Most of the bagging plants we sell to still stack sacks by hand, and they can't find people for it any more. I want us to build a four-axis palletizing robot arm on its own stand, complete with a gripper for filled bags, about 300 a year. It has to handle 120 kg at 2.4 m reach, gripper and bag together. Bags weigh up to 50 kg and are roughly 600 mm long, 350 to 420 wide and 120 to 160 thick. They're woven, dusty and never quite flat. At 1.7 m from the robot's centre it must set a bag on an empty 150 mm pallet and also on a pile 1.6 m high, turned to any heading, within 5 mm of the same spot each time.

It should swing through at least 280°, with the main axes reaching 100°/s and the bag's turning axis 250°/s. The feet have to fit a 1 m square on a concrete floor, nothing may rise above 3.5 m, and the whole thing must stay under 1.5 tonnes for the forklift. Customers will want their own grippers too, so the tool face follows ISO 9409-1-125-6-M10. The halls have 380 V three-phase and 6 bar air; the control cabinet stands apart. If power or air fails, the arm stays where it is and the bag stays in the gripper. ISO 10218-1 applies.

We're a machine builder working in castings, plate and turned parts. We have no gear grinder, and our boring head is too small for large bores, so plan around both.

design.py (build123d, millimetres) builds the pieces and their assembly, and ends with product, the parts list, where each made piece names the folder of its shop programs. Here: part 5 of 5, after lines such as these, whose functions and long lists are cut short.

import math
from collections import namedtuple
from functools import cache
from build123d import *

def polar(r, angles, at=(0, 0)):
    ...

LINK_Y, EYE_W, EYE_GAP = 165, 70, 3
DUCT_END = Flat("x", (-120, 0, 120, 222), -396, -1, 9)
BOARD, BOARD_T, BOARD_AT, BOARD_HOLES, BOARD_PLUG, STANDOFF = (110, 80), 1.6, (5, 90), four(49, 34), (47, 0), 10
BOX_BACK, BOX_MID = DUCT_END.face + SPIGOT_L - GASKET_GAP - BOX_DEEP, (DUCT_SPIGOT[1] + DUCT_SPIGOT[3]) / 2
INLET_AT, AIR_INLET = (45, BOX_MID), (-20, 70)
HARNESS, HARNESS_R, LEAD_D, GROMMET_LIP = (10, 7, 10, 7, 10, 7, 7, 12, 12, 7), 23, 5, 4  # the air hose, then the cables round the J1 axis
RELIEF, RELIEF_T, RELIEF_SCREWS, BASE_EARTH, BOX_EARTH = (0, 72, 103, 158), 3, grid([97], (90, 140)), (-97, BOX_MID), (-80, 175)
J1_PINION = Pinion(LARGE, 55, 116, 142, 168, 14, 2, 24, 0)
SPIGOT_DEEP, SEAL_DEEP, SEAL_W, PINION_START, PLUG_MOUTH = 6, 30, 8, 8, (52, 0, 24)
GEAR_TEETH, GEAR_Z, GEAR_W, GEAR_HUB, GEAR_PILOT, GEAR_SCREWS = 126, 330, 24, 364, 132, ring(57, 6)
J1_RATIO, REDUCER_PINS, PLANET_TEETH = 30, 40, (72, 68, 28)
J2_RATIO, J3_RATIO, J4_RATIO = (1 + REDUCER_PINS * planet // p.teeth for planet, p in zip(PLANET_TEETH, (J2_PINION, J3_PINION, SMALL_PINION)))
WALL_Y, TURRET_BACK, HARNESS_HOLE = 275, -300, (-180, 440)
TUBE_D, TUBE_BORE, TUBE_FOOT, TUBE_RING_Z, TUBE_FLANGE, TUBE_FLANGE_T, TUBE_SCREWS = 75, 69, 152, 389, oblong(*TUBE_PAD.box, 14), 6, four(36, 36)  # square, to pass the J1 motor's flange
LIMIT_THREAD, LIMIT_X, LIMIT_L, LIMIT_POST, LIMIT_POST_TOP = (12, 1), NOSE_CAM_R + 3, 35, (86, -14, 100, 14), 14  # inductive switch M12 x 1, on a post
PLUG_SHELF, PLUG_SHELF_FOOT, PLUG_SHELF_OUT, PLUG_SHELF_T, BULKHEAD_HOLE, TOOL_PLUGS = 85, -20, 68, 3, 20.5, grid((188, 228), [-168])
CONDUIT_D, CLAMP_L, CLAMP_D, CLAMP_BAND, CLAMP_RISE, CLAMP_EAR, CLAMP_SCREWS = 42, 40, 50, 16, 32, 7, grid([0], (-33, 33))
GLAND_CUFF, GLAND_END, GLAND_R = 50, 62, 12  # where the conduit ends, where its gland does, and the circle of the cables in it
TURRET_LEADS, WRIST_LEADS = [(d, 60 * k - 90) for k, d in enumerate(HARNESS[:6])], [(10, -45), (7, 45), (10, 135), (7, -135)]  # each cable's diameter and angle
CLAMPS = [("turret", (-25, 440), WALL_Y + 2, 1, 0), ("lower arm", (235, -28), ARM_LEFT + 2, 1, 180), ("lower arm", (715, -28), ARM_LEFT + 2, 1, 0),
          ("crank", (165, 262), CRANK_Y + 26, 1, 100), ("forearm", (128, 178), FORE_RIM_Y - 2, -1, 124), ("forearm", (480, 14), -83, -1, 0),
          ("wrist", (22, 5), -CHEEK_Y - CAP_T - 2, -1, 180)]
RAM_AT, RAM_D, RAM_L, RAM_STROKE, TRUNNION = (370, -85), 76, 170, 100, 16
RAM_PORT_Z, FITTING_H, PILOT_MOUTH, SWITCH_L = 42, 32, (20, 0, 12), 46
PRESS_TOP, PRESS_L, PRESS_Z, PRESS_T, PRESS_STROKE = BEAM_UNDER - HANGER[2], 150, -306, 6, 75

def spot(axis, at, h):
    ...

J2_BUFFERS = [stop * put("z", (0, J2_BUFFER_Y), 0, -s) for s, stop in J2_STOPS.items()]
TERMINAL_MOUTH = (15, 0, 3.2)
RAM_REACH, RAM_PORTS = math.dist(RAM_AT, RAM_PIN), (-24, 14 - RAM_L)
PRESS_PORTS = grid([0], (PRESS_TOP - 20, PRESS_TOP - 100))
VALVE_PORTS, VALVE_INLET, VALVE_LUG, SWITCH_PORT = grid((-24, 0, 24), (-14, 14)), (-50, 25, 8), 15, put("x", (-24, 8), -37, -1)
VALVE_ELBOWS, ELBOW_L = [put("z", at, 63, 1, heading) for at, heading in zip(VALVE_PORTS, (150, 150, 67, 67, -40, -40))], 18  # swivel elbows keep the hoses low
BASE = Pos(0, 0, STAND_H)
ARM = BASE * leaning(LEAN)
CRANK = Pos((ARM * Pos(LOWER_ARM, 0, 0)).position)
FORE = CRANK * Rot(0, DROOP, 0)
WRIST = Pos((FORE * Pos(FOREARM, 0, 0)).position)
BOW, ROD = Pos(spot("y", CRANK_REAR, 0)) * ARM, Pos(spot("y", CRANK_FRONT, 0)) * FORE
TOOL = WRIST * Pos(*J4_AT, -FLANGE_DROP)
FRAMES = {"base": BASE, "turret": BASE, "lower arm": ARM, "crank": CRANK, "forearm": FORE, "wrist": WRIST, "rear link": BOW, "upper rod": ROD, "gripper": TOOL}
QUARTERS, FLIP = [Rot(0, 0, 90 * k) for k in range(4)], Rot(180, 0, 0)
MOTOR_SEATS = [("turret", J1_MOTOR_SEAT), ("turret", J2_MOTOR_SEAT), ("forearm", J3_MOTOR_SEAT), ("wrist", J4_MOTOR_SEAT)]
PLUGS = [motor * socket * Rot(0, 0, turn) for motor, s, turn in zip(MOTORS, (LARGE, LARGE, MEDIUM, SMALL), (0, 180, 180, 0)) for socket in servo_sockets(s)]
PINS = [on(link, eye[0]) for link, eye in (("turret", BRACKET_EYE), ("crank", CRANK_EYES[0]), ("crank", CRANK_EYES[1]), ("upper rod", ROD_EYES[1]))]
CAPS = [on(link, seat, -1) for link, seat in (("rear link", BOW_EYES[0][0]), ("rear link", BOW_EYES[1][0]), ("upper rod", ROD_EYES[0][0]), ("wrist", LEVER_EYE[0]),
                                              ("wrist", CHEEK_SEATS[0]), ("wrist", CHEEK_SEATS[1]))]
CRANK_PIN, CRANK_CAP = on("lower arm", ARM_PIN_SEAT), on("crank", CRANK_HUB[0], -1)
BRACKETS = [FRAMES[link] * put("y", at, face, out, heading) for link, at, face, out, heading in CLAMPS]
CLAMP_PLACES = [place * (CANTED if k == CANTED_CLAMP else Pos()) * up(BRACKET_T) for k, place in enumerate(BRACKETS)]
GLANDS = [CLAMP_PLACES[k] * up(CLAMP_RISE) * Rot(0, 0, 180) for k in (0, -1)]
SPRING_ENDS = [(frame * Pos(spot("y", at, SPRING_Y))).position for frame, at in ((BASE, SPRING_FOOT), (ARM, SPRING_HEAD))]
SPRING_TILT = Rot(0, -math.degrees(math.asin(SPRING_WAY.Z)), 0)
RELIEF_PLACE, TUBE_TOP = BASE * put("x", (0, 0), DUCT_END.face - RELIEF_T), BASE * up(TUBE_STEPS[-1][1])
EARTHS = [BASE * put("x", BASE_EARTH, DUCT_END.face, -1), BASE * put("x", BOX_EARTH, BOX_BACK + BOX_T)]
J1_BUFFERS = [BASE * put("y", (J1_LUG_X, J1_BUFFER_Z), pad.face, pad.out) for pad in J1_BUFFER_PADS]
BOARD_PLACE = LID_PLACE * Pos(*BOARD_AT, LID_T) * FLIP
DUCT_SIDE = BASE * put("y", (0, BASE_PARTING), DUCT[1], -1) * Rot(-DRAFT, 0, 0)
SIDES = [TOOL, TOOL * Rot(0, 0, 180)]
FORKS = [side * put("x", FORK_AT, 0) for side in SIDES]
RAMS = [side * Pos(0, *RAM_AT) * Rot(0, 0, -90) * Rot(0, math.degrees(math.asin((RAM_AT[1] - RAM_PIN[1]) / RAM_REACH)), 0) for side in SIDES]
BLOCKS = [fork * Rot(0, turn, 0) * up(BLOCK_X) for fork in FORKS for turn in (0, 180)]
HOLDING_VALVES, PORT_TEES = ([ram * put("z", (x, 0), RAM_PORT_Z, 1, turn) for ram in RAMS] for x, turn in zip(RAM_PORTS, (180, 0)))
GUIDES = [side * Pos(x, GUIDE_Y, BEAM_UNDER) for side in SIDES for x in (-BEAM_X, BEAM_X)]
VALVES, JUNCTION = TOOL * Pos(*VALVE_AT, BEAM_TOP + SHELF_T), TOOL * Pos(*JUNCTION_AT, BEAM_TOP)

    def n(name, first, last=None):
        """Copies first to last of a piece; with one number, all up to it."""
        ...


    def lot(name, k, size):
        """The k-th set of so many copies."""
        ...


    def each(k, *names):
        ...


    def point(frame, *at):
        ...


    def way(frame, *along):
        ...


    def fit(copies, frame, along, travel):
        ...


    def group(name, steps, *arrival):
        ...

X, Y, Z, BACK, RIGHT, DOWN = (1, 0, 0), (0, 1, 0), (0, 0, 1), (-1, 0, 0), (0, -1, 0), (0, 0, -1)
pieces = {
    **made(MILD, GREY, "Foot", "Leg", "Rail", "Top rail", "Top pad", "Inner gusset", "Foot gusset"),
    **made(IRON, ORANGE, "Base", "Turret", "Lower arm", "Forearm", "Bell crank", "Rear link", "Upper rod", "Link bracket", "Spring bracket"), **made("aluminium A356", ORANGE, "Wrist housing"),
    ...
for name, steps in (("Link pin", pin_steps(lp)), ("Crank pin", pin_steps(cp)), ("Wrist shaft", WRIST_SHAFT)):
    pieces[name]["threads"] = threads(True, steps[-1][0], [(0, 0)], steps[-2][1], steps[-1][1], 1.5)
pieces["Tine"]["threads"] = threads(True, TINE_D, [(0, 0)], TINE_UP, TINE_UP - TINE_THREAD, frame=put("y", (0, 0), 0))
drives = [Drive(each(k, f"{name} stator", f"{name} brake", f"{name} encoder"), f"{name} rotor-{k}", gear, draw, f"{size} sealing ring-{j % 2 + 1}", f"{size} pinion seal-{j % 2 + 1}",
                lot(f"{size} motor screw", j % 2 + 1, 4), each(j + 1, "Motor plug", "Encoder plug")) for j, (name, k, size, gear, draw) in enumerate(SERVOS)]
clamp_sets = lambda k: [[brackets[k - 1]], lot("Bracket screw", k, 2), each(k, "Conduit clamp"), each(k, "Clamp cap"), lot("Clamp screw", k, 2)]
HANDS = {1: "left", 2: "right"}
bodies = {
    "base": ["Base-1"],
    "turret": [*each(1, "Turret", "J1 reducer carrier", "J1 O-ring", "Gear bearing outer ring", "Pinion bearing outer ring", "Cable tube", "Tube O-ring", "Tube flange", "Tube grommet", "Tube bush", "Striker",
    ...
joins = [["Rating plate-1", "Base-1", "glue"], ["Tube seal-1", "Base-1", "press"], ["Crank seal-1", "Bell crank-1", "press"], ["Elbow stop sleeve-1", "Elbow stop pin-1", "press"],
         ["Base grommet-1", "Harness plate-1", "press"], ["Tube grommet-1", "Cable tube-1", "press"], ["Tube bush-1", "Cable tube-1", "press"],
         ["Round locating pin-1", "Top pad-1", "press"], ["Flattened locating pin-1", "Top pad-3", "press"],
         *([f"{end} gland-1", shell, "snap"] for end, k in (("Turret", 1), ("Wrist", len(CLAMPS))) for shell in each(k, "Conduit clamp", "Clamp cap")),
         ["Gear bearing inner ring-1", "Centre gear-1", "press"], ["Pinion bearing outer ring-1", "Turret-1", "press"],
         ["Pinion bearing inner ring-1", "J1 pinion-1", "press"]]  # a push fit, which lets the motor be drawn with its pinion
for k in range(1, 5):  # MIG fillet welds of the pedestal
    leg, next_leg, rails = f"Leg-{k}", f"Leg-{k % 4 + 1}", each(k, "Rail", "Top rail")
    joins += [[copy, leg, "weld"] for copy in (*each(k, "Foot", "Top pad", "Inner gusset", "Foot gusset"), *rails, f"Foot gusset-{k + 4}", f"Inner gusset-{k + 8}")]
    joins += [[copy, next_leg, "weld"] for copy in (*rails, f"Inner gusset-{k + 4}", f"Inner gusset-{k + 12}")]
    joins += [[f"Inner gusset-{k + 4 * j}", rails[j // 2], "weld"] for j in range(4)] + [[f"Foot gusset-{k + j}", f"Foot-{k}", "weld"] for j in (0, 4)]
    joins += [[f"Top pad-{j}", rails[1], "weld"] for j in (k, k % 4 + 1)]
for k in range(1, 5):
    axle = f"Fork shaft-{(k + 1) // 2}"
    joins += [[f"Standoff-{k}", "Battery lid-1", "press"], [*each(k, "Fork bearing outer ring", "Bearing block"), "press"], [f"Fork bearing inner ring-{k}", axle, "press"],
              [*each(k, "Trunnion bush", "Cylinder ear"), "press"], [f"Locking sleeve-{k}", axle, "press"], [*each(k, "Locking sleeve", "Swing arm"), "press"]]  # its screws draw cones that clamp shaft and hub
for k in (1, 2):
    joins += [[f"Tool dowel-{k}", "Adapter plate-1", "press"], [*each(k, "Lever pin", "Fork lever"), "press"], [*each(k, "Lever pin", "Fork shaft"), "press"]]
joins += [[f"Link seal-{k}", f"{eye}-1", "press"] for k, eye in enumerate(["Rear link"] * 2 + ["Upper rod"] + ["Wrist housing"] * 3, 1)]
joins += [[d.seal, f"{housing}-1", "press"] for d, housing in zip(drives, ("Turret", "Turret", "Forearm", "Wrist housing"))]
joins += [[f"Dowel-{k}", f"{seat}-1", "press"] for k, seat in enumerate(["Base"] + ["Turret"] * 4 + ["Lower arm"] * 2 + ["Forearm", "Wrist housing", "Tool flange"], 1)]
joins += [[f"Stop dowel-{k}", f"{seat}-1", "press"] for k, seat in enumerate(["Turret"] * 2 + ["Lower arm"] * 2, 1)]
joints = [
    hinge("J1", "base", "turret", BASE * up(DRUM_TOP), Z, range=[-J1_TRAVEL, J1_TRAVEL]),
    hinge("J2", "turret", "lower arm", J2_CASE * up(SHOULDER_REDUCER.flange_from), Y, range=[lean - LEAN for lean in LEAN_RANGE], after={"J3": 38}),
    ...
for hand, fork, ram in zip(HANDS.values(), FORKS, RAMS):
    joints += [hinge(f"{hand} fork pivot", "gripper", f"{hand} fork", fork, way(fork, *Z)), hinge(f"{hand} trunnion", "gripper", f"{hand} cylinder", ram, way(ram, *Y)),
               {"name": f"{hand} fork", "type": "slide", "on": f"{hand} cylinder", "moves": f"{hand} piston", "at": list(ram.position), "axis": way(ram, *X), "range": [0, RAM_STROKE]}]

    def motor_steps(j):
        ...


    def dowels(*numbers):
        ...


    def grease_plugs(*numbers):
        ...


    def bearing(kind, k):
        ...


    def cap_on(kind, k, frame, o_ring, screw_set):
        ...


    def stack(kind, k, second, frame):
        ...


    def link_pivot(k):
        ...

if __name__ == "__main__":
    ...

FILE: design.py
    def slide_steps(k):
        side, fork, ram = SIDES[k - 1], FORKS[k - 1], RAMS[k - 1]
        axle = [{"put": each(k, "Fork shaft")}, fit(each(k, "Fork lever"), fork, DOWN, 220), fit(each(k, "Lever pin"), fork, X, 60)]
        for j, end in enumerate(BLOCKS[2 * k - 2:2 * k], 2 * k - 1):
            axle += group(f"block {j}", [{"put": each(j, "Bearing block")}, fit(each(j, "Fork bearing outer ring", "Fork bearing inner ring"), end, DOWN, 20)], end, Z, 60)
        slide = [{"put": each(k, "Slide plate")}, *group(f"fork shaft {k}", axle, side, DOWN, 90), fit(lot("Block screw", k, 4), side, Z, 40), fit(each(k, "Jack lug"), side, Z, 20),
                 fit(each(k, "Fork cylinder", "Fork piston"), ram, Z, 60), fit(each(k, "Clevis pin"), ram, Y, 45), fit(each(k, "Clevis clip"), ram, BACK, 14),
                 *(step for j, out in ((2 * k - 1, BACK), (2 * k, X)) for step in group(f"ear {j}", [{"put": each(j, "Cylinder ear")}, fit(each(j, "Trunnion bush"), side, out, 20)], side, out, 20)),
                 fit(lot("Ear screw", k, 6), side, DOWN, 40), fit(each(k, "Width screw"), side, Y, 30), fit(each(k, "Width nut"), side, Y, 60)]
        return [fit(each(k, "End plate"), side, Y, 60), fit(lot("End screw", k, 4), side, Y, 40), *group(f"slide {k}", slide, side, DOWN, 120),
                fit(lot("Runner screw", k, 8), side, DOWN, 90), fit([f"Width nut-{k + 2}"], side, Y, 40), fit(each(k, "Holding valve", "Port tee"), ram, Z, 20)]

    def rail_steps(k):
        first, middle, last = lot("Guide screw", k, 3)
        return [fit([first, last], TOOL, DOWN, 45), {**fit([middle], TOOL, DOWN, 45), "aside": {f"Guide runner-{k}": way(GUIDES[k - 1], 0, 46, 0)}}]

    def fork_steps(k):
        side, steps = SIDES[k - 1], []
        for j, end in enumerate(BLOCKS[2 * k - 2:2 * k], 2 * k - 1):
            steps += group(f"swing arm {j}", [{"put": each(j, "Swing arm")}, fit(each(j, "Locking sleeve"), end, Z, 30)], end, Z, 40)
        row = [{"put": each(k, "Tine bar")}]
        for j in range(6 * k - 5, 6 * k + 1):
            row += [*group(f"tine {j}", [{"put": each(j, "Tine")}, fit(each(j, "Tine nut"), side, Z, 90)], side, DOWN, 80), fit(each(j + 12, "Tine nut"), side, Z, 50)]
        return [*steps, *group(f"tine row {k}", row, side, DOWN, 100), fit(lot("Tine bar screw", k, 2), side, Y, 50)]

    order = [
        {"put": n("Foot", 4)}, fit(n("Leg", 4), BASE, Z, 50), *(fit(each(k, "Rail", "Top rail"), q, Y, 250) for k, q in enumerate(QUARTERS, 1)), fit(n("Top pad", 4), BASE, Z, 30),
        *(fit(n("Inner gusset", 16)[k::4], q, Y, 200) for k, q in enumerate(QUARTERS)), *(fit([f"Foot gusset-{k + 1}", f"Foot gusset-{(k - 1) % 4 + 5}"], q, X, 100) for k, q in enumerate(QUARTERS)),
        fit(each(1, "Round locating pin", "Flattened locating pin"), BASE, Z, 30),
        *group("base", [{"put": ["Base-1"]}, *dowels(1), fit(["Rating plate-1"], DUCT_SIDE, Z, 20), *(fit(copies, BASE, DOWN, 190) for copies in (["Tube seal-1"], ["Seal plate-1"], n("Seal plate screw", 4))),
                        *(fit(copies, BASE, DOWN, 30) for copies in (["Floor gasket-1"], ["Floor plate-1"], n("Floor screw", 12)))], BASE, Z, 70),
        *(fit(copies, BASE, Z, 80) for copies in (n("Base washer", 4), n("Base bolt", 4), n("Fork pocket screw", 8), n("Eye bolt", 4))),
        *(fit(copies, place, Z, 45) for k, place in enumerate(J1_BUFFERS, 1) for copies in (each(k, "J1 buffer"), lot("Buffer screw", k, 2))),
        *group("J1 reducer", [{"put": each(1, "J1 reducer case", "J1 reducer carrier", "J1 reducer input")}, fit(["J1 case O-ring-1"], BASE, DOWN, 55)], BASE, Z, 70),
        *(fit(copies, BASE, Z, 70) for copies in (n("J1 case screw", 24), ["J1 O-ring-1"], ["Centre gear-1"], n("Gear screw", 6), each(1, "Gear bearing inner ring", "Gear bearing outer ring"))),
        *group("turret", [{"put": ["Turret-1"]}, *dowels(2, 3, 4, 5), fit(n("Stop dowel", 2), BASE, DOWN, 25), fit(["Striker-1"], BASE, DOWN, 20), fit(n("Striker screw", 4), BASE, DOWN, 45),
                          *(fit([f"Buffer-{k}"], place, Z, 20) for k, place in enumerate(J2_BUFFERS, 1))], BASE, Z, 90),
        fit(n("J1 carrier screw", 16), BASE, Z, 220),
        *group("cable tube", [{"put": ["Cable tube-1"]}, fit(["Tube O-ring-1"], BASE, DOWN, 245), fit(["Tube bush-1"], BASE, DOWN, 20)], BASE, Z, 265),
        fit(["Tube flange-1"], BASE, Z, 20), fit(n("Tube screw", 4), BASE, Z, 25), fit(["Tube grommet-1"], BASE, Z, 25), fit(each(1, "Pinion bearing inner ring", "Pinion bearing outer ring"), BASE, Z, 130),
        fit(["Link bracket-1"], BASE, Z, 30), fit(n("Link bracket screw", 4), BASE, Z, 45),
        *group("lower arm", [{"put": ["Lower arm-1"]}, *dowels(6, 7), fit(n("Stop dowel", 3, 4), ARM, RIGHT, 25), fit(["Crank pin-1"], ARM, Y, 40), fit(lot("Pin screw", 5, 6), ARM, RIGHT, 80),
                             *group("J2 reducer", [{"put": each(1, "Shoulder reducer case", "Shoulder reducer carrier", "J2 reducer input")}, fit(["Case O-ring-1"], ARM, Y, 40), fit(["Carrier O-ring-1"], ARM, RIGHT, 20)], ARM, RIGHT, 50),
                             fit(n("Case screw", 24), ARM, RIGHT, 100), fit(["Stop dog-1"], ARM, RIGHT, 30), fit(n("Dog screw", 2), ARM, RIGHT, 120),
                             *group("elbow stop", [{"put": ["Elbow stop pin-1"]}, fit(["Elbow stop sleeve-1"], ARM, Y, 100)], ARM, RIGHT, 70), fit(["Elbow stop screw-1"], ARM, RIGHT, 120)], ARM, Y, 420),
        fit(n("J2 carrier screw", 20), BASE, RIGHT, 80), *motor_steps(1),
        *group("forearm", [{"put": ["Forearm-1"]}, *dowels(8),
                           *group("J3 reducer", [{"put": each(1, "Arm reducer case", "Arm reducer carrier", "J3 reducer input")}, fit(["Case O-ring-2"], FORE, RIGHT, 40), fit(["Carrier O-ring-2"], FORE, Y, 20)], FORE, Y, 50),
                           fit(n("Case screw", 25, 40), FORE, Y, 100)], FORE, RIGHT, 300),
        fit(n("J3 carrier screw", 21), ARM, Y, 80), *motor_steps(2), *grease_plugs(5, 6, 7),
        fit(["Bell crank-1"], CRANK, Y, 100), *stack("Crank", 1, 2, CRANK_PIN), *cap_on("Crank", 1, CRANK_CAP, "Crank O-ring-1", 7),
        fit(["Rear link-1"], BOW, Z, 150), *link_pivot(1), *link_pivot(2), *motor_steps(0),
        *group("wrist", [{"put": ["Wrist housing-1"]}, *dowels(9), fit(["Linkage limit switch-1"], WRIST, BACK, 40),
                         *group("J4 reducer", [{"put": each(1, "J4 reducer case", "J4 reducer carrier", "J4 reducer input")}, fit(["J4 O-ring-1"], WRIST, Z, 30)], WRIST, DOWN, 40),
                         fit(n("J4 case screw", 12), WRIST, DOWN, 60), fit(["Flange O-ring-1"], WRIST, DOWN, 20),
                         *group("tool flange", [{"put": ["Tool flange-1"]}, *dowels(10)], WRIST, DOWN, 20), fit(n("Flange screw", 6), WRIST, DOWN, 60), *motor_steps(3)], WRIST, X, 200),
        fit(["Wrist shaft-1"], WRIST, RIGHT, 250), fit(["Wrist spacer-1"], WRIST, Y, 80),
        *(fit(copies, CAPS[k - 1], DOWN, 50) for k in (5, 6) for copies in (each(k, "Link seal"), bearing("Link", k + 4))), fit(["Link tab washer-5"], WRIST, Y, 30), fit(["Link lock nut-5"], WRIST, Y, 30),
        *(step for k in (5, 6) for step in cap_on("Wrist", k - 4, CAPS[k - 1], f"Link O-ring-{k}", k)),
        fit(["Upper rod-1"], ROD, Z, 150), *link_pivot(3), *link_pivot(4),
        *grease_plugs(1, 2, 3, 4, 8, 9),
        # The balancer is fitted empty and charged afterwards.
        *group("balancer", [{"put": ["Spring bracket-1"]}, fit(each(1, "Balancer tube", "Balancer rod"), SPRING_TILT, X, 100), fit(["Spring pin-1"], BASE, Y, 190), fit(n("Spring pin screw", 2), BASE, Y, 25)], SPRING_TILT, BACK, 850),
        fit(n("Spring bracket screw", 4), BASE, BACK, 110), fit(["Spring pin-2"], ARM, Y, 190), fit(n("Spring pin screw", 3, 4), ARM, Y, 30), fit(["Pin cover-1"], ARM, Y, 20), fit(n("Cover screw", 6), ARM, Y, 30),
        *(fit(copies, place, Z, 55) for k, (pad, seat) in enumerate(zip(BRACKETS, CLAMP_PLACES), 1) for copies, place in zip(clamp_sets(k), (pad, pad, seat, seat, seat))),
        fit(["Turret gland-1"], GLANDS[0], X, 20), fit(["Wrist gland-1"], GLANDS[1], X, 20),
        fit(["Harness cover-1"], BASE, Y, 20), fit(n("Harness cover screw", 2), BASE, Y, 20),
        fit(["Plug bracket-1"], WRIST, RIGHT, 20), fit(n("Plug bracket screw", 2), WRIST, RIGHT, 25), fit(["Air bulkhead-2", "Tool connector-1"], WRIST, Z, 30), fit(n("Bulkhead nut", 2, 3), WRIST, DOWN, 25),
        *group("adapter", [{"put": ["Adapter plate-1"]}, fit(n("Tool dowel", 2), TOOL, Z, 20)], TOOL, DOWN, 30), fit(n("Tool screw", 6), TOOL, DOWN, 45),
        *group("gripper", [{"put": ["Press hanger-1"]}, fit(each(1, "Press cylinder", "Press piston"), TOOL, DOWN, 20), fit(n("Hanger screw", 5, 8), TOOL, Z, 35), fit(n("Beam", 2), TOOL, Z, 20),
                           fit(n("Hanger screw", 4), TOOL, DOWN, 220), fit(n("Guide rail", 4) + n("Guide runner", 4), TOOL, DOWN, 20), *(step for k in range(1, 5) for step in rail_steps(k)),
                           *slide_steps(1), *slide_steps(2),
                           *group("press plate", [{"put": ["Press plate-1"]}, fit(n("Press bar", 2), TOOL, DOWN, 20), fit(n("Press bar screw", 8), TOOL, Z, 30)], TOOL, DOWN, 20),
                           fit(n("Press plate screw", 4), TOOL, DOWN, 50), *fork_steps(1), *fork_steps(2),
                           *group("valves", [{"put": ["Valve shelf-1"]}, fit(["Valve island-1"], TOOL, Z, 20), fit(n("Valve screw", 2), TOOL, Z, 70), fit(["Pressure switch-1"], TOOL, BACK, 20),
                                             *group("junction box", [{"put": ["Junction box-1"]}, fit(["Conduit gland-1"], TOOL, Z, 30)], TOOL, DOWN, 45),
                                             fit(n("Junction screw", 2), TOOL, Z, 20)], TOOL, Z, 110), fit(n("Shelf screw", 4), TOOL, Z, 25)], TOOL, DOWN, 100),
        fit(n("Adapter screw", 4), TOOL, Z, 45),
        *group("battery lid", [{"put": ["Battery lid-1"]}, fit(["Lid gasket-1"], BASE, Y, 15), fit(n("Standoff", 4), BASE, Y, 15), fit(["Battery board-1"], BASE, Y, 15), fit(n("Board screw", 4), BASE, Y, 15)], BASE, RIGHT, 40),
        fit(n("Lid screw", 4), BASE, RIGHT, 20),
        *group("harness plate", [{"put": ["Harness plate-1"]}, fit(["Base grommet-1"], BASE, BACK, 15)], BASE, BACK, 30), fit([*n("Harness plate screw", 2), "Earth terminal-1"], BASE, BACK, 20),
        fit(["Earth washer-1"], BASE, BACK, 20), fit(["Earth screw-1"], BASE, BACK, 20), fit(["Box gasket-1"], BASE, BACK, 40),
        *group("connector box", [{"put": ["Connector box-1"]}, fit(each(1, "Supply connector", "Air bulkhead"), BASE, BACK, 30), fit([*n("Connector screw", 4), "Earth screw-2"], BASE, BACK, 40),
                                 fit(["Earth terminal-2"], BASE, X, 100), fit(["Earth washer-2"], BASE, X, 100), fit([*n("Connector nut", 4), "Bulkhead nut-1", "Earth nut-1"], BASE, X, 100)], BASE, BACK, 40),
        fit(n("Box screw", 2), BASE, Y, 20), fit(n("Box screw", 3, 4), BASE, RIGHT, 20),
    ]

    # Supply: the cabinet feeds the base's connector. Its drives give 3 x 380 V; it also gives 24 V 10 A (brakes), 24 V 4 A (tool), 5 V 2 A (encoders) and air at 6 bar.
    # Its stop button opens the drives' contactor and the brake outputs, so the brakes' springs close. The arm has no fan.
    # Safe limits (ISO 10218-1, PL d, two channels): from the encoders the cabinet watches place and speed of J1 to J3. Over the last 35 degrees of each range
    # the allowed speed falls to teaching speed, and an axis that is faster is stopped; the brakes alone need 28 degrees at J1 and 24 at J2.
    # Linkage limit switch: 24 V 0.1 A, d 4 lead, on three spare cores of the tool's cable. Zeroed or not, it opens the stop circuit
    # some 5 degrees past either of the forearm's slopes, which is 17 before the upper rod's dead centre.
    # Each servo's thermal protector is read through its encoder, and trips its drive.
    # J1, J2 servo: drives 1, 2, 16 A (48 peak), 4 x 4 mm2; brake 24 V 1.3 A, brake outputs 1, 2, 2 x 1 mm2 in the same d 12 cable.
    # J3 servo: drive 3, 11 A (33 peak); J4 servo: drive 4, 5 A (15 peak); 4 x 1.5 mm2; brake 24 V 0.8 A, brake outputs 3, 4, in the same d 10 cable.
    # Encoders: 5 V 0.15 A and RS-485 to each drive's feedback input, d 7 cables; the battery board keeps their turns with 3.6 V 0.4 mA through the d 5 lead.
    # Earth: 4 mm2 from the connector's earth to the base and to the box, on bare metal; each power cable's earth core bonds its motor and the link that it is bolted to.
    # Gripper: d 7 cable, tool connector, black conduit, junction box; six coils (24 V 0.13 A) on outputs 1 to 6, six reed switches on inputs 1 to 6.
    # Air failure: the pressure switch, on input 7, stops the arm, and each holding valve keeps the rod side's 1,680 N on its fork until the opening line has pressure.
    def via(body, at, along, frame=None):
        frame = frame or FRAMES[body]
        return [body, point(frame, *at), way(frame, *Vector(along).normalized())]

    def through_clamp(k, sense, x):
        return via(CLAMPS[k][0], (sense * x, 0, CLAMP_RISE), (sense, 0, 0), CLAMP_PLACES[k])

    def held(k, sense):
        return [through_clamp(k, sense, x) for x in (-CLAMP_L / 2, CLAMP_L / 2)]

    def into_plug(k):
        return via(MOTOR_SEATS[k // 2][0], PLUG_MOUTH, BACK, PLUGS[k])

    def at_connector(y, z):
        return via("base", (BOX_BACK + 18, INLET_AT[0] + y, INLET_AT[1] + z), X)

    def from_connector(u, v):
        return [at_connector(0.6 * v, -1.2 * u), *(via("base", (DUCT_END.face + x, INLET_AT[0] + v, INLET_AT[1] - u), X) for x in (-RELIEF_T - GROMMET_LIP, GROMMET_LIP))]

    def from_base(angle):
        """Up through the hollow J1 axis, at that angle in the tube; the air hose lies at 0."""
        u, v = polar(HARNESS_R, [angle])[0]
        start = from_connector(u, v) if angle else [via("base", (BOX_BACK + 22, *AIR_INLET), X)]
        return [*start, via("base", (-130, v, 72 - u), X), via("base", (u, v, TUBE_FOOT - 14), Z), *(via("turret", (u, v, z), Z, TUBE_TOP) for z in (-18, GROMMET_LIP))]

    def to_conduit(angle, place):
        u, v = polar(GLAND_R, [place - 90])[0]
        x, z = HARNESS_HOLE[0] - u, HARNESS_HOLE[1] - v
        return [*from_base(angle), via("turret", (-u - 35, 95, z + 32), (-1, 2, -0.3)), via("turret", (x + 65, 170 - u, z), (-3, 1, 0)), via("turret", (x, WALL_Y - 30, z), Y),
                via("turret", (x, WALL_Y - 10, z), Y), *(via("turret", (h, -v, u), BACK, GLANDS[0]) for h in (GLAND_END + 30, GLAND_CUFF))]

    def from_conduit(k):
        return [via("wrist", spot("x", polar(GLAND_R, [WRIST_LEADS[k][1]])[0], h), X, GLANDS[1]) for h in (GLAND_CUFF, GLAND_END)]

    def from_valve(k):
        return via("gripper", (ELBOW_L, 0, 0), X, VALVES * VALVE_ELBOWS[k])

    def to_ram(k, port):
        return via(f"{HANDS[k + 1]} cylinder", (RAM_PORTS[port], 0, RAM_PORT_Z + FITTING_H), DOWN, RAMS[k])

    def cable(d, finish, *through):
        return {"d": d, "finish": finish, "through": list(through)}

    SHEATH, PALE, AIR = "black rubber", "#d2d2d5 plastic", "#e8e2d6 plastic"
    cables = [
        *(cable(d, SHEATH, *from_base(angle), via("turret", at, (-0.3, 0, 1)), into_plug(k)) for k, d, angle, at in ((0, 12, 252, (-95, -12, 560)), (1, 7, 216, (-70, 10, 620)))),
        *(cable(d, SHEATH, *from_base(angle), via("turret", (78, -95, z), (0.2, -1, 0)), via("turret", (95, -215, z), (0.5, -1, 0.1)), into_plug(k)) for k, d, angle, z in ((2, 12, 288, 478), (3, 7, 324, 460))),
        *(cable(d, SHEATH if k else AIR, *to_conduit(36 * k, place)) for k, (d, place) in enumerate(TURRET_LEADS)),
        # The conduit carries these six: J3's and J4's two each, the tool's cable and the air hose. They are not drawn inside it
        # Its loops over shoulder, crank, elbow and wrist are 870, 735, 1,025 and 675 long; with bends of R126 the worst poses ask 585, 575, 920 and 665.
        cable(CONDUIT_D, PALE, through_clamp(0, 1, -GLAND_CUFF), *held(0, 1), via("turret", (190, 328, 400), X), via("lower arm", (-165, 340, -45), (0.8, 0, -0.6)),
              via("lower arm", (60, 330, -55), (1, 0, 0.3)), *held(1, -1), *held(2, 1),
              via("lower arm", (885, 410, 10), (0.6, 1, 0)), via("lower arm", (955, 510, -90), (0.3, 0.1, -1)), via("crank", (200, 415, 105), (0.1, -1, 0.3)), *held(3, 1),
              via("crank", (15, 235, 475), (-0.5, -1, 0.5)), via("crank", (-15, 105, 505), (0, -1, 0.1)), via("forearm", (0, -120, 375), (1, -0.1, -1)), *held(4, -1),
              via("forearm", (250, -132, 22), (1, 0, -0.6)), via("forearm", (385, -120, 8), (1, 0, 0.1)), *held(5, 1),
              via("forearm", (583, -248, -42), (0.65, -0.45, -0.6)), via("wrist", (-200, -243, -26), (1, 0.5, 0)), *held(6, -1), through_clamp(6, -1, GLAND_CUFF)),
        *(cable(d, SHEATH, via("forearm", (x, -132, z), (-0.5, -0.7, -0.5)), into_plug(k)) for k, d, x, z in ((4, 10, 160, 132), (5, 7, 148, 148))),
        cable(10, SHEATH, *from_conduit(0), via("wrist", (122, -164, 52), (0, 0.15, 1)), via("wrist", (110, -130, 87), (-0.1, 1, 0.1)), into_plug(6)),
        cable(7, SHEATH, *from_conduit(1), via("wrist", (120, -182, 52), Z), via("wrist", (105, -125, 165), (0, 1, 0.7)), into_plug(7)),
        # These two loops stay 90 above the tool flange, and all that turns with the gripper under them stays below 60.
        *(cable(d, SHEATH, *from_conduit(k), via("wrist", (down, aside, low + 36), DOWN), via("wrist", ((x + down) / 2, (y + aside) / 2, low), (x - down, y - aside, 0)),
                via("wrist", (x, y, low + 40), Z), via("wrist", (x, y, PLUG_SHELF - 22), Z))
          for k, d, down, aside, low, (x, y) in zip((2, 3), (10, 7), (120, 116), (-186, -164), (-76, -91), TOOL_PLUGS)),

        cable(4, SHEATH, via("wrist", (LIMIT_X + LIMIT_L, 0, 0), X), via("wrist", (126, -18, 8), (0, -1, 0.5)), via("wrist", (128, -105, 42), (0.2, -1, 0)), via("wrist", (185, -146, 30), (1, -0.2, -0.1)),
              via("wrist", (TOOL_PLUGS[1][0], TOOL_PLUGS[1][1] + 6, PLUG_SHELF - 22), Z)),
        # The black conduit is 1,600 long; wound round the wrist's neck at either end of J4's range, it needs 1,400.
        cable(22, SHEATH, via("wrist", (*TOOL_PLUGS[1], PLUG_SHELF + 50), Z), via("wrist", (150, -85, 270), (-0.2, 1, 0.3)), via("wrist", (235, 45, 225), (1, 0.1, -0.8)),
              via("wrist", (420, -145, 55), (0.8, -0.9, -1)), via("wrist", (490, -230, -55), (0.5, -0.7, -1)), via("wrist", (395, -390, -185), (-1, -0.3, 0.2)),
              via("gripper", (0, -355, 110), (-1, 0.5, 0.6)), via("gripper", (0, 0, 50), DOWN, JUNCTION), via("gripper", (0, 0, 32), DOWN, JUNCTION)),
        # The gripper's air hose runs inside the black conduit; only its ends are drawn
        cable(10, AIR, via("wrist", (*TOOL_PLUGS[0], PLUG_SHELF + 26), Z), via("wrist", (190, -147, 224), (-0.4, 0.4, 0.8))),
        cable(10, AIR, via("gripper", (-85, -308, 124), (-1, 0.7, 0.1)), via("gripper", (-128, -245, 65), (0, 0.4, -1)), via("gripper", VALVE_INLET, X, VALVES)),
        *(cable(8, AIR, from_valve(4 + k), via("gripper", (48 + 14 * k, -300 - 10 * k, 46), (0, -1, -0.15)), via("gripper", (20 - 10 * k, -368 - 122 * k, 26), (-0.7 + 0.4 * k, -1, -0.15)), to_ram(1, k)) for k in (0, 1)),
        *(cable(8, AIR, from_valve(k), via("gripper", (12 * k - 115, -150, 28 + 8 * k), (-0.4, 1, -0.2)), via("gripper", (12 * k - 140, 60, 12 + 16 * k), Y), via("gripper", (-20 - 8 * k, 358 + 122 * k, 22 + 4 * k), (0.5, 1, 0)), to_ram(0, k))
          for k in (0, 1)),
        *(cable(8, AIR, from_valve(2 + k), via("gripper", (ELBOW_L + 45 - 20 * k, 0, 0), X, VALVES * VALVE_ELBOWS[2 + k]), via("gripper", (92, -119 + 28 * k, -35), DOWN),
                via("gripper", (50, -85, port[1] + 4), (-1, 0.3, -0.3)), via("gripper", spot("y", port, -32), Y)) for k, port in enumerate(PRESS_PORTS)),
        cable(5, SHEATH, via("gripper", (0, 45, -20), Y, JUNCTION), via("gripper", (-110, -165, -5), (1, 0, 0.8)), via("gripper", (-24, 55, 40), RIGHT, VALVES)),
        cable(5, SHEATH, via("gripper", (0, -45, -65), RIGHT, JUNCTION), via("gripper", (-140, -410, -135), (0.8, -1, -0.6)), via("gripper", (-50, -470, -168), (1, -0.3, 0)),
              via("right cylinder", (-110, 0, 2 - RAM_D / 2), Z, RAMS[1])),
        cable(5, SHEATH, via("gripper", (-14, 45, -40), Y, JUNCTION), via("gripper", (-215, 60, -95), Y), via("gripper", (-170, 330, -110), (0.5, 1, -0.3)), via("gripper", (-50, 462, -168), (1, 0.4, 0)),
              via("left cylinder", (-110, 0, 2 - RAM_D / 2), Z, RAMS[0])),
        cable(5, SHEATH, via("gripper", (0, 45, -60), Y, JUNCTION), via("gripper", (-160, -70, -110), (0.2, 1, -0.6)), via("gripper", (-74, 0, PRESS_TOP - 60), X)),
        cable(5, SHEATH, via("gripper", (12, -45, -35), RIGHT, JUNCTION), via("gripper", (-145, -335, -25), (0.8, 0, 0.6)), via("gripper", (-128, -298, 0), (0.3, 1, 0)), via("gripper", (0, 0, SWITCH_L), DOWN, VALVES * SWITCH_PORT)),
        *(cable(4, AIR, via(f"{hand} cylinder", PILOT_MOUTH, X, tee), via(f"{hand} cylinder", PILOT_MOUTH, BACK, valve)) for hand, tee, valve in zip(HANDS.values(), PORT_TEES, HOLDING_VALVES)),
        cable(LEAD_D, SHEATH, *from_connector(HARNESS_R, 0), via("base", (-270, 20, 48), (1, -0.6, 0)), via("base", (-150, -60, 50), (1, -0.4, 0)), via("base", (*BOARD_PLUG, STANDOFF + 10), DOWN, BOARD_PLACE)),
        *(cable(4, "#9acd32 plastic", at_connector(y, 50), via("base", (-425, y - 45, z), RIGHT), via("base", TERMINAL_MOUTH, BACK, place)) for place, y, z in zip(EARTHS, (-5, 5), (155, 176))),
    ]

    both_forks = lambda stroke: {"left fork": stroke, "right fork": stroke}
    product = {
        "name": "Four-axis palletizing robot with pedestal and bag gripper",
        "yearly": 300,
        "pieces": pieces, "bodies": bodies, "joins": joins, "joints": joints,
        "loops": [{"between": ["rear link", "crank"], "at": point(PINS[1], 0, 0, EYE_W / 2), "axis": Y}, {"between": ["upper rod", "wrist"], "at": point(PINS[3], 0, 0, EYE_W / 2), "axis": Y},
                  {"between": ["balancer rod", "lower arm"], "at": list(SPRING_ENDS[1]), "axis": Y},
                  *({"between": [f"{hand} piston", f"{hand} fork"], "at": point(ram, RAM_REACH, 0, 0), "axis": way(ram, *Y)} for hand, ram in zip(HANDS.values(), RAMS))],
        "stops": [*({"joint": f"{hand} fork", "at": end, "between": each(k, "Fork piston", "Fork cylinder")} for k, hand in HANDS.items() for end in (0, RAM_STROKE)),
                  *({"joint": "press", "at": end, "between": each(1, "Press piston", "Press cylinder")} for end in (0, PRESS_STROKE))],
        "couples": [{"follows": "centre gear", "drive": "J1", "ratio": J1_RATIO, "between": each(1, "J1 reducer input", "J1 reducer carrier"), "unit": True},
                    {"follows": "J1 rotor", "drive": "centre gear", "ratio": -GEAR_TEETH / J1_PINION.teeth, "between": each(1, "J1 pinion", "Centre gear")},
                    {"follows": "J2 rotor", "drive": "J2", "ratio": 1 - J2_RATIO, "between": each(1, "J2 reducer input", "Shoulder reducer case"), "unit": True},
                    {"follows": "J3 rotor", "drive": "J3", "ratio": -J3_RATIO, "between": each(1, "J3 reducer input", "Arm reducer carrier"), "unit": True},
                    {"follows": "J4 rotor", "drive": "J4", "ratio": J4_RATIO, "between": each(1, "J4 reducer input", "J4 reducer carrier"), "unit": True}],
        # At full reach and payload J2 bears about 6,100 N m, of which the balancer takes half; at rest no pose leaves the drive more than 3,150.
        # J2's main bearing is tilted by 5,600 N m from the balancer and 4,400 when J1 comes to speed in 0.6 s, of the 11,000 that it allows;
        # an emergency stop at J1's peak torque makes it 12,200, of the 22,000 that it allows for a moment.
        "drives": [*({"joint": f"J{j}", "by": [d.case[0], d.rotor], "rated": rated, "peak": peak, "speed": speed, "brake": True}
                     for j, d, rated, peak, speed in zip((1, 2, 3, 4), drives, (3100, 3740, 2550, 340), (7800, 9000, 7600, 1000), (114, 110, 110, 300))),
                   *({"joint": f"{hand} fork", "by": each(k, "Fork cylinder", "Fork piston"), "rated": 1680, "peak": 1870, "speed": 300} for k, hand in HANDS.items()),
                   {"joint": "press", "by": each(1, "Press cylinder", "Press piston"), "rated": 990, "peak": 1180, "speed": 300}],
        "tools": [{"on": "Tool flange-1", "at": list(TOOL.position), "payload_kg": 120}],  # gripper and bag together
        "cables": cables, "order": order,
        "show": [{"move": {"J2": 58, "J3": 30, **both_forks(RAM_STROKE)}, "seconds": 1.2}, {"move": both_forks(0), "seconds": 0.4}, {"move": {"press": 40}, "seconds": 0.3},
                 {"move": {"J2": 38, "J3": 48}, "seconds": 0.7}, {"move": {"J1": 80, "J4": -170, "J2": 60, "J3": 78}, "seconds": 1.2}, {"move": {"J2": 92, "J3": 82}, "seconds": 0.8},
                 {"move": {"press": PRESS_STROKE, **both_forks(RAM_STROKE)}, "seconds": 0.4},
                 {"move": {"J1": 0, "J2": 45, "J3": 55, "J4": 0, "press": 0, **both_forks(0)}, "seconds": 1.2}, {"move": {"J2": 0, "J3": 0}, "seconds": 0.9}],
        "stands": False, "mounted": n("Foot", 4),
        "carries": [{"on": n("Tine", 12), "newtons": 500}],
        "spec": {"grams": 1187000, "volts": 380, "mates": [["Tool flange-1", "PCD 125"]]},
    }
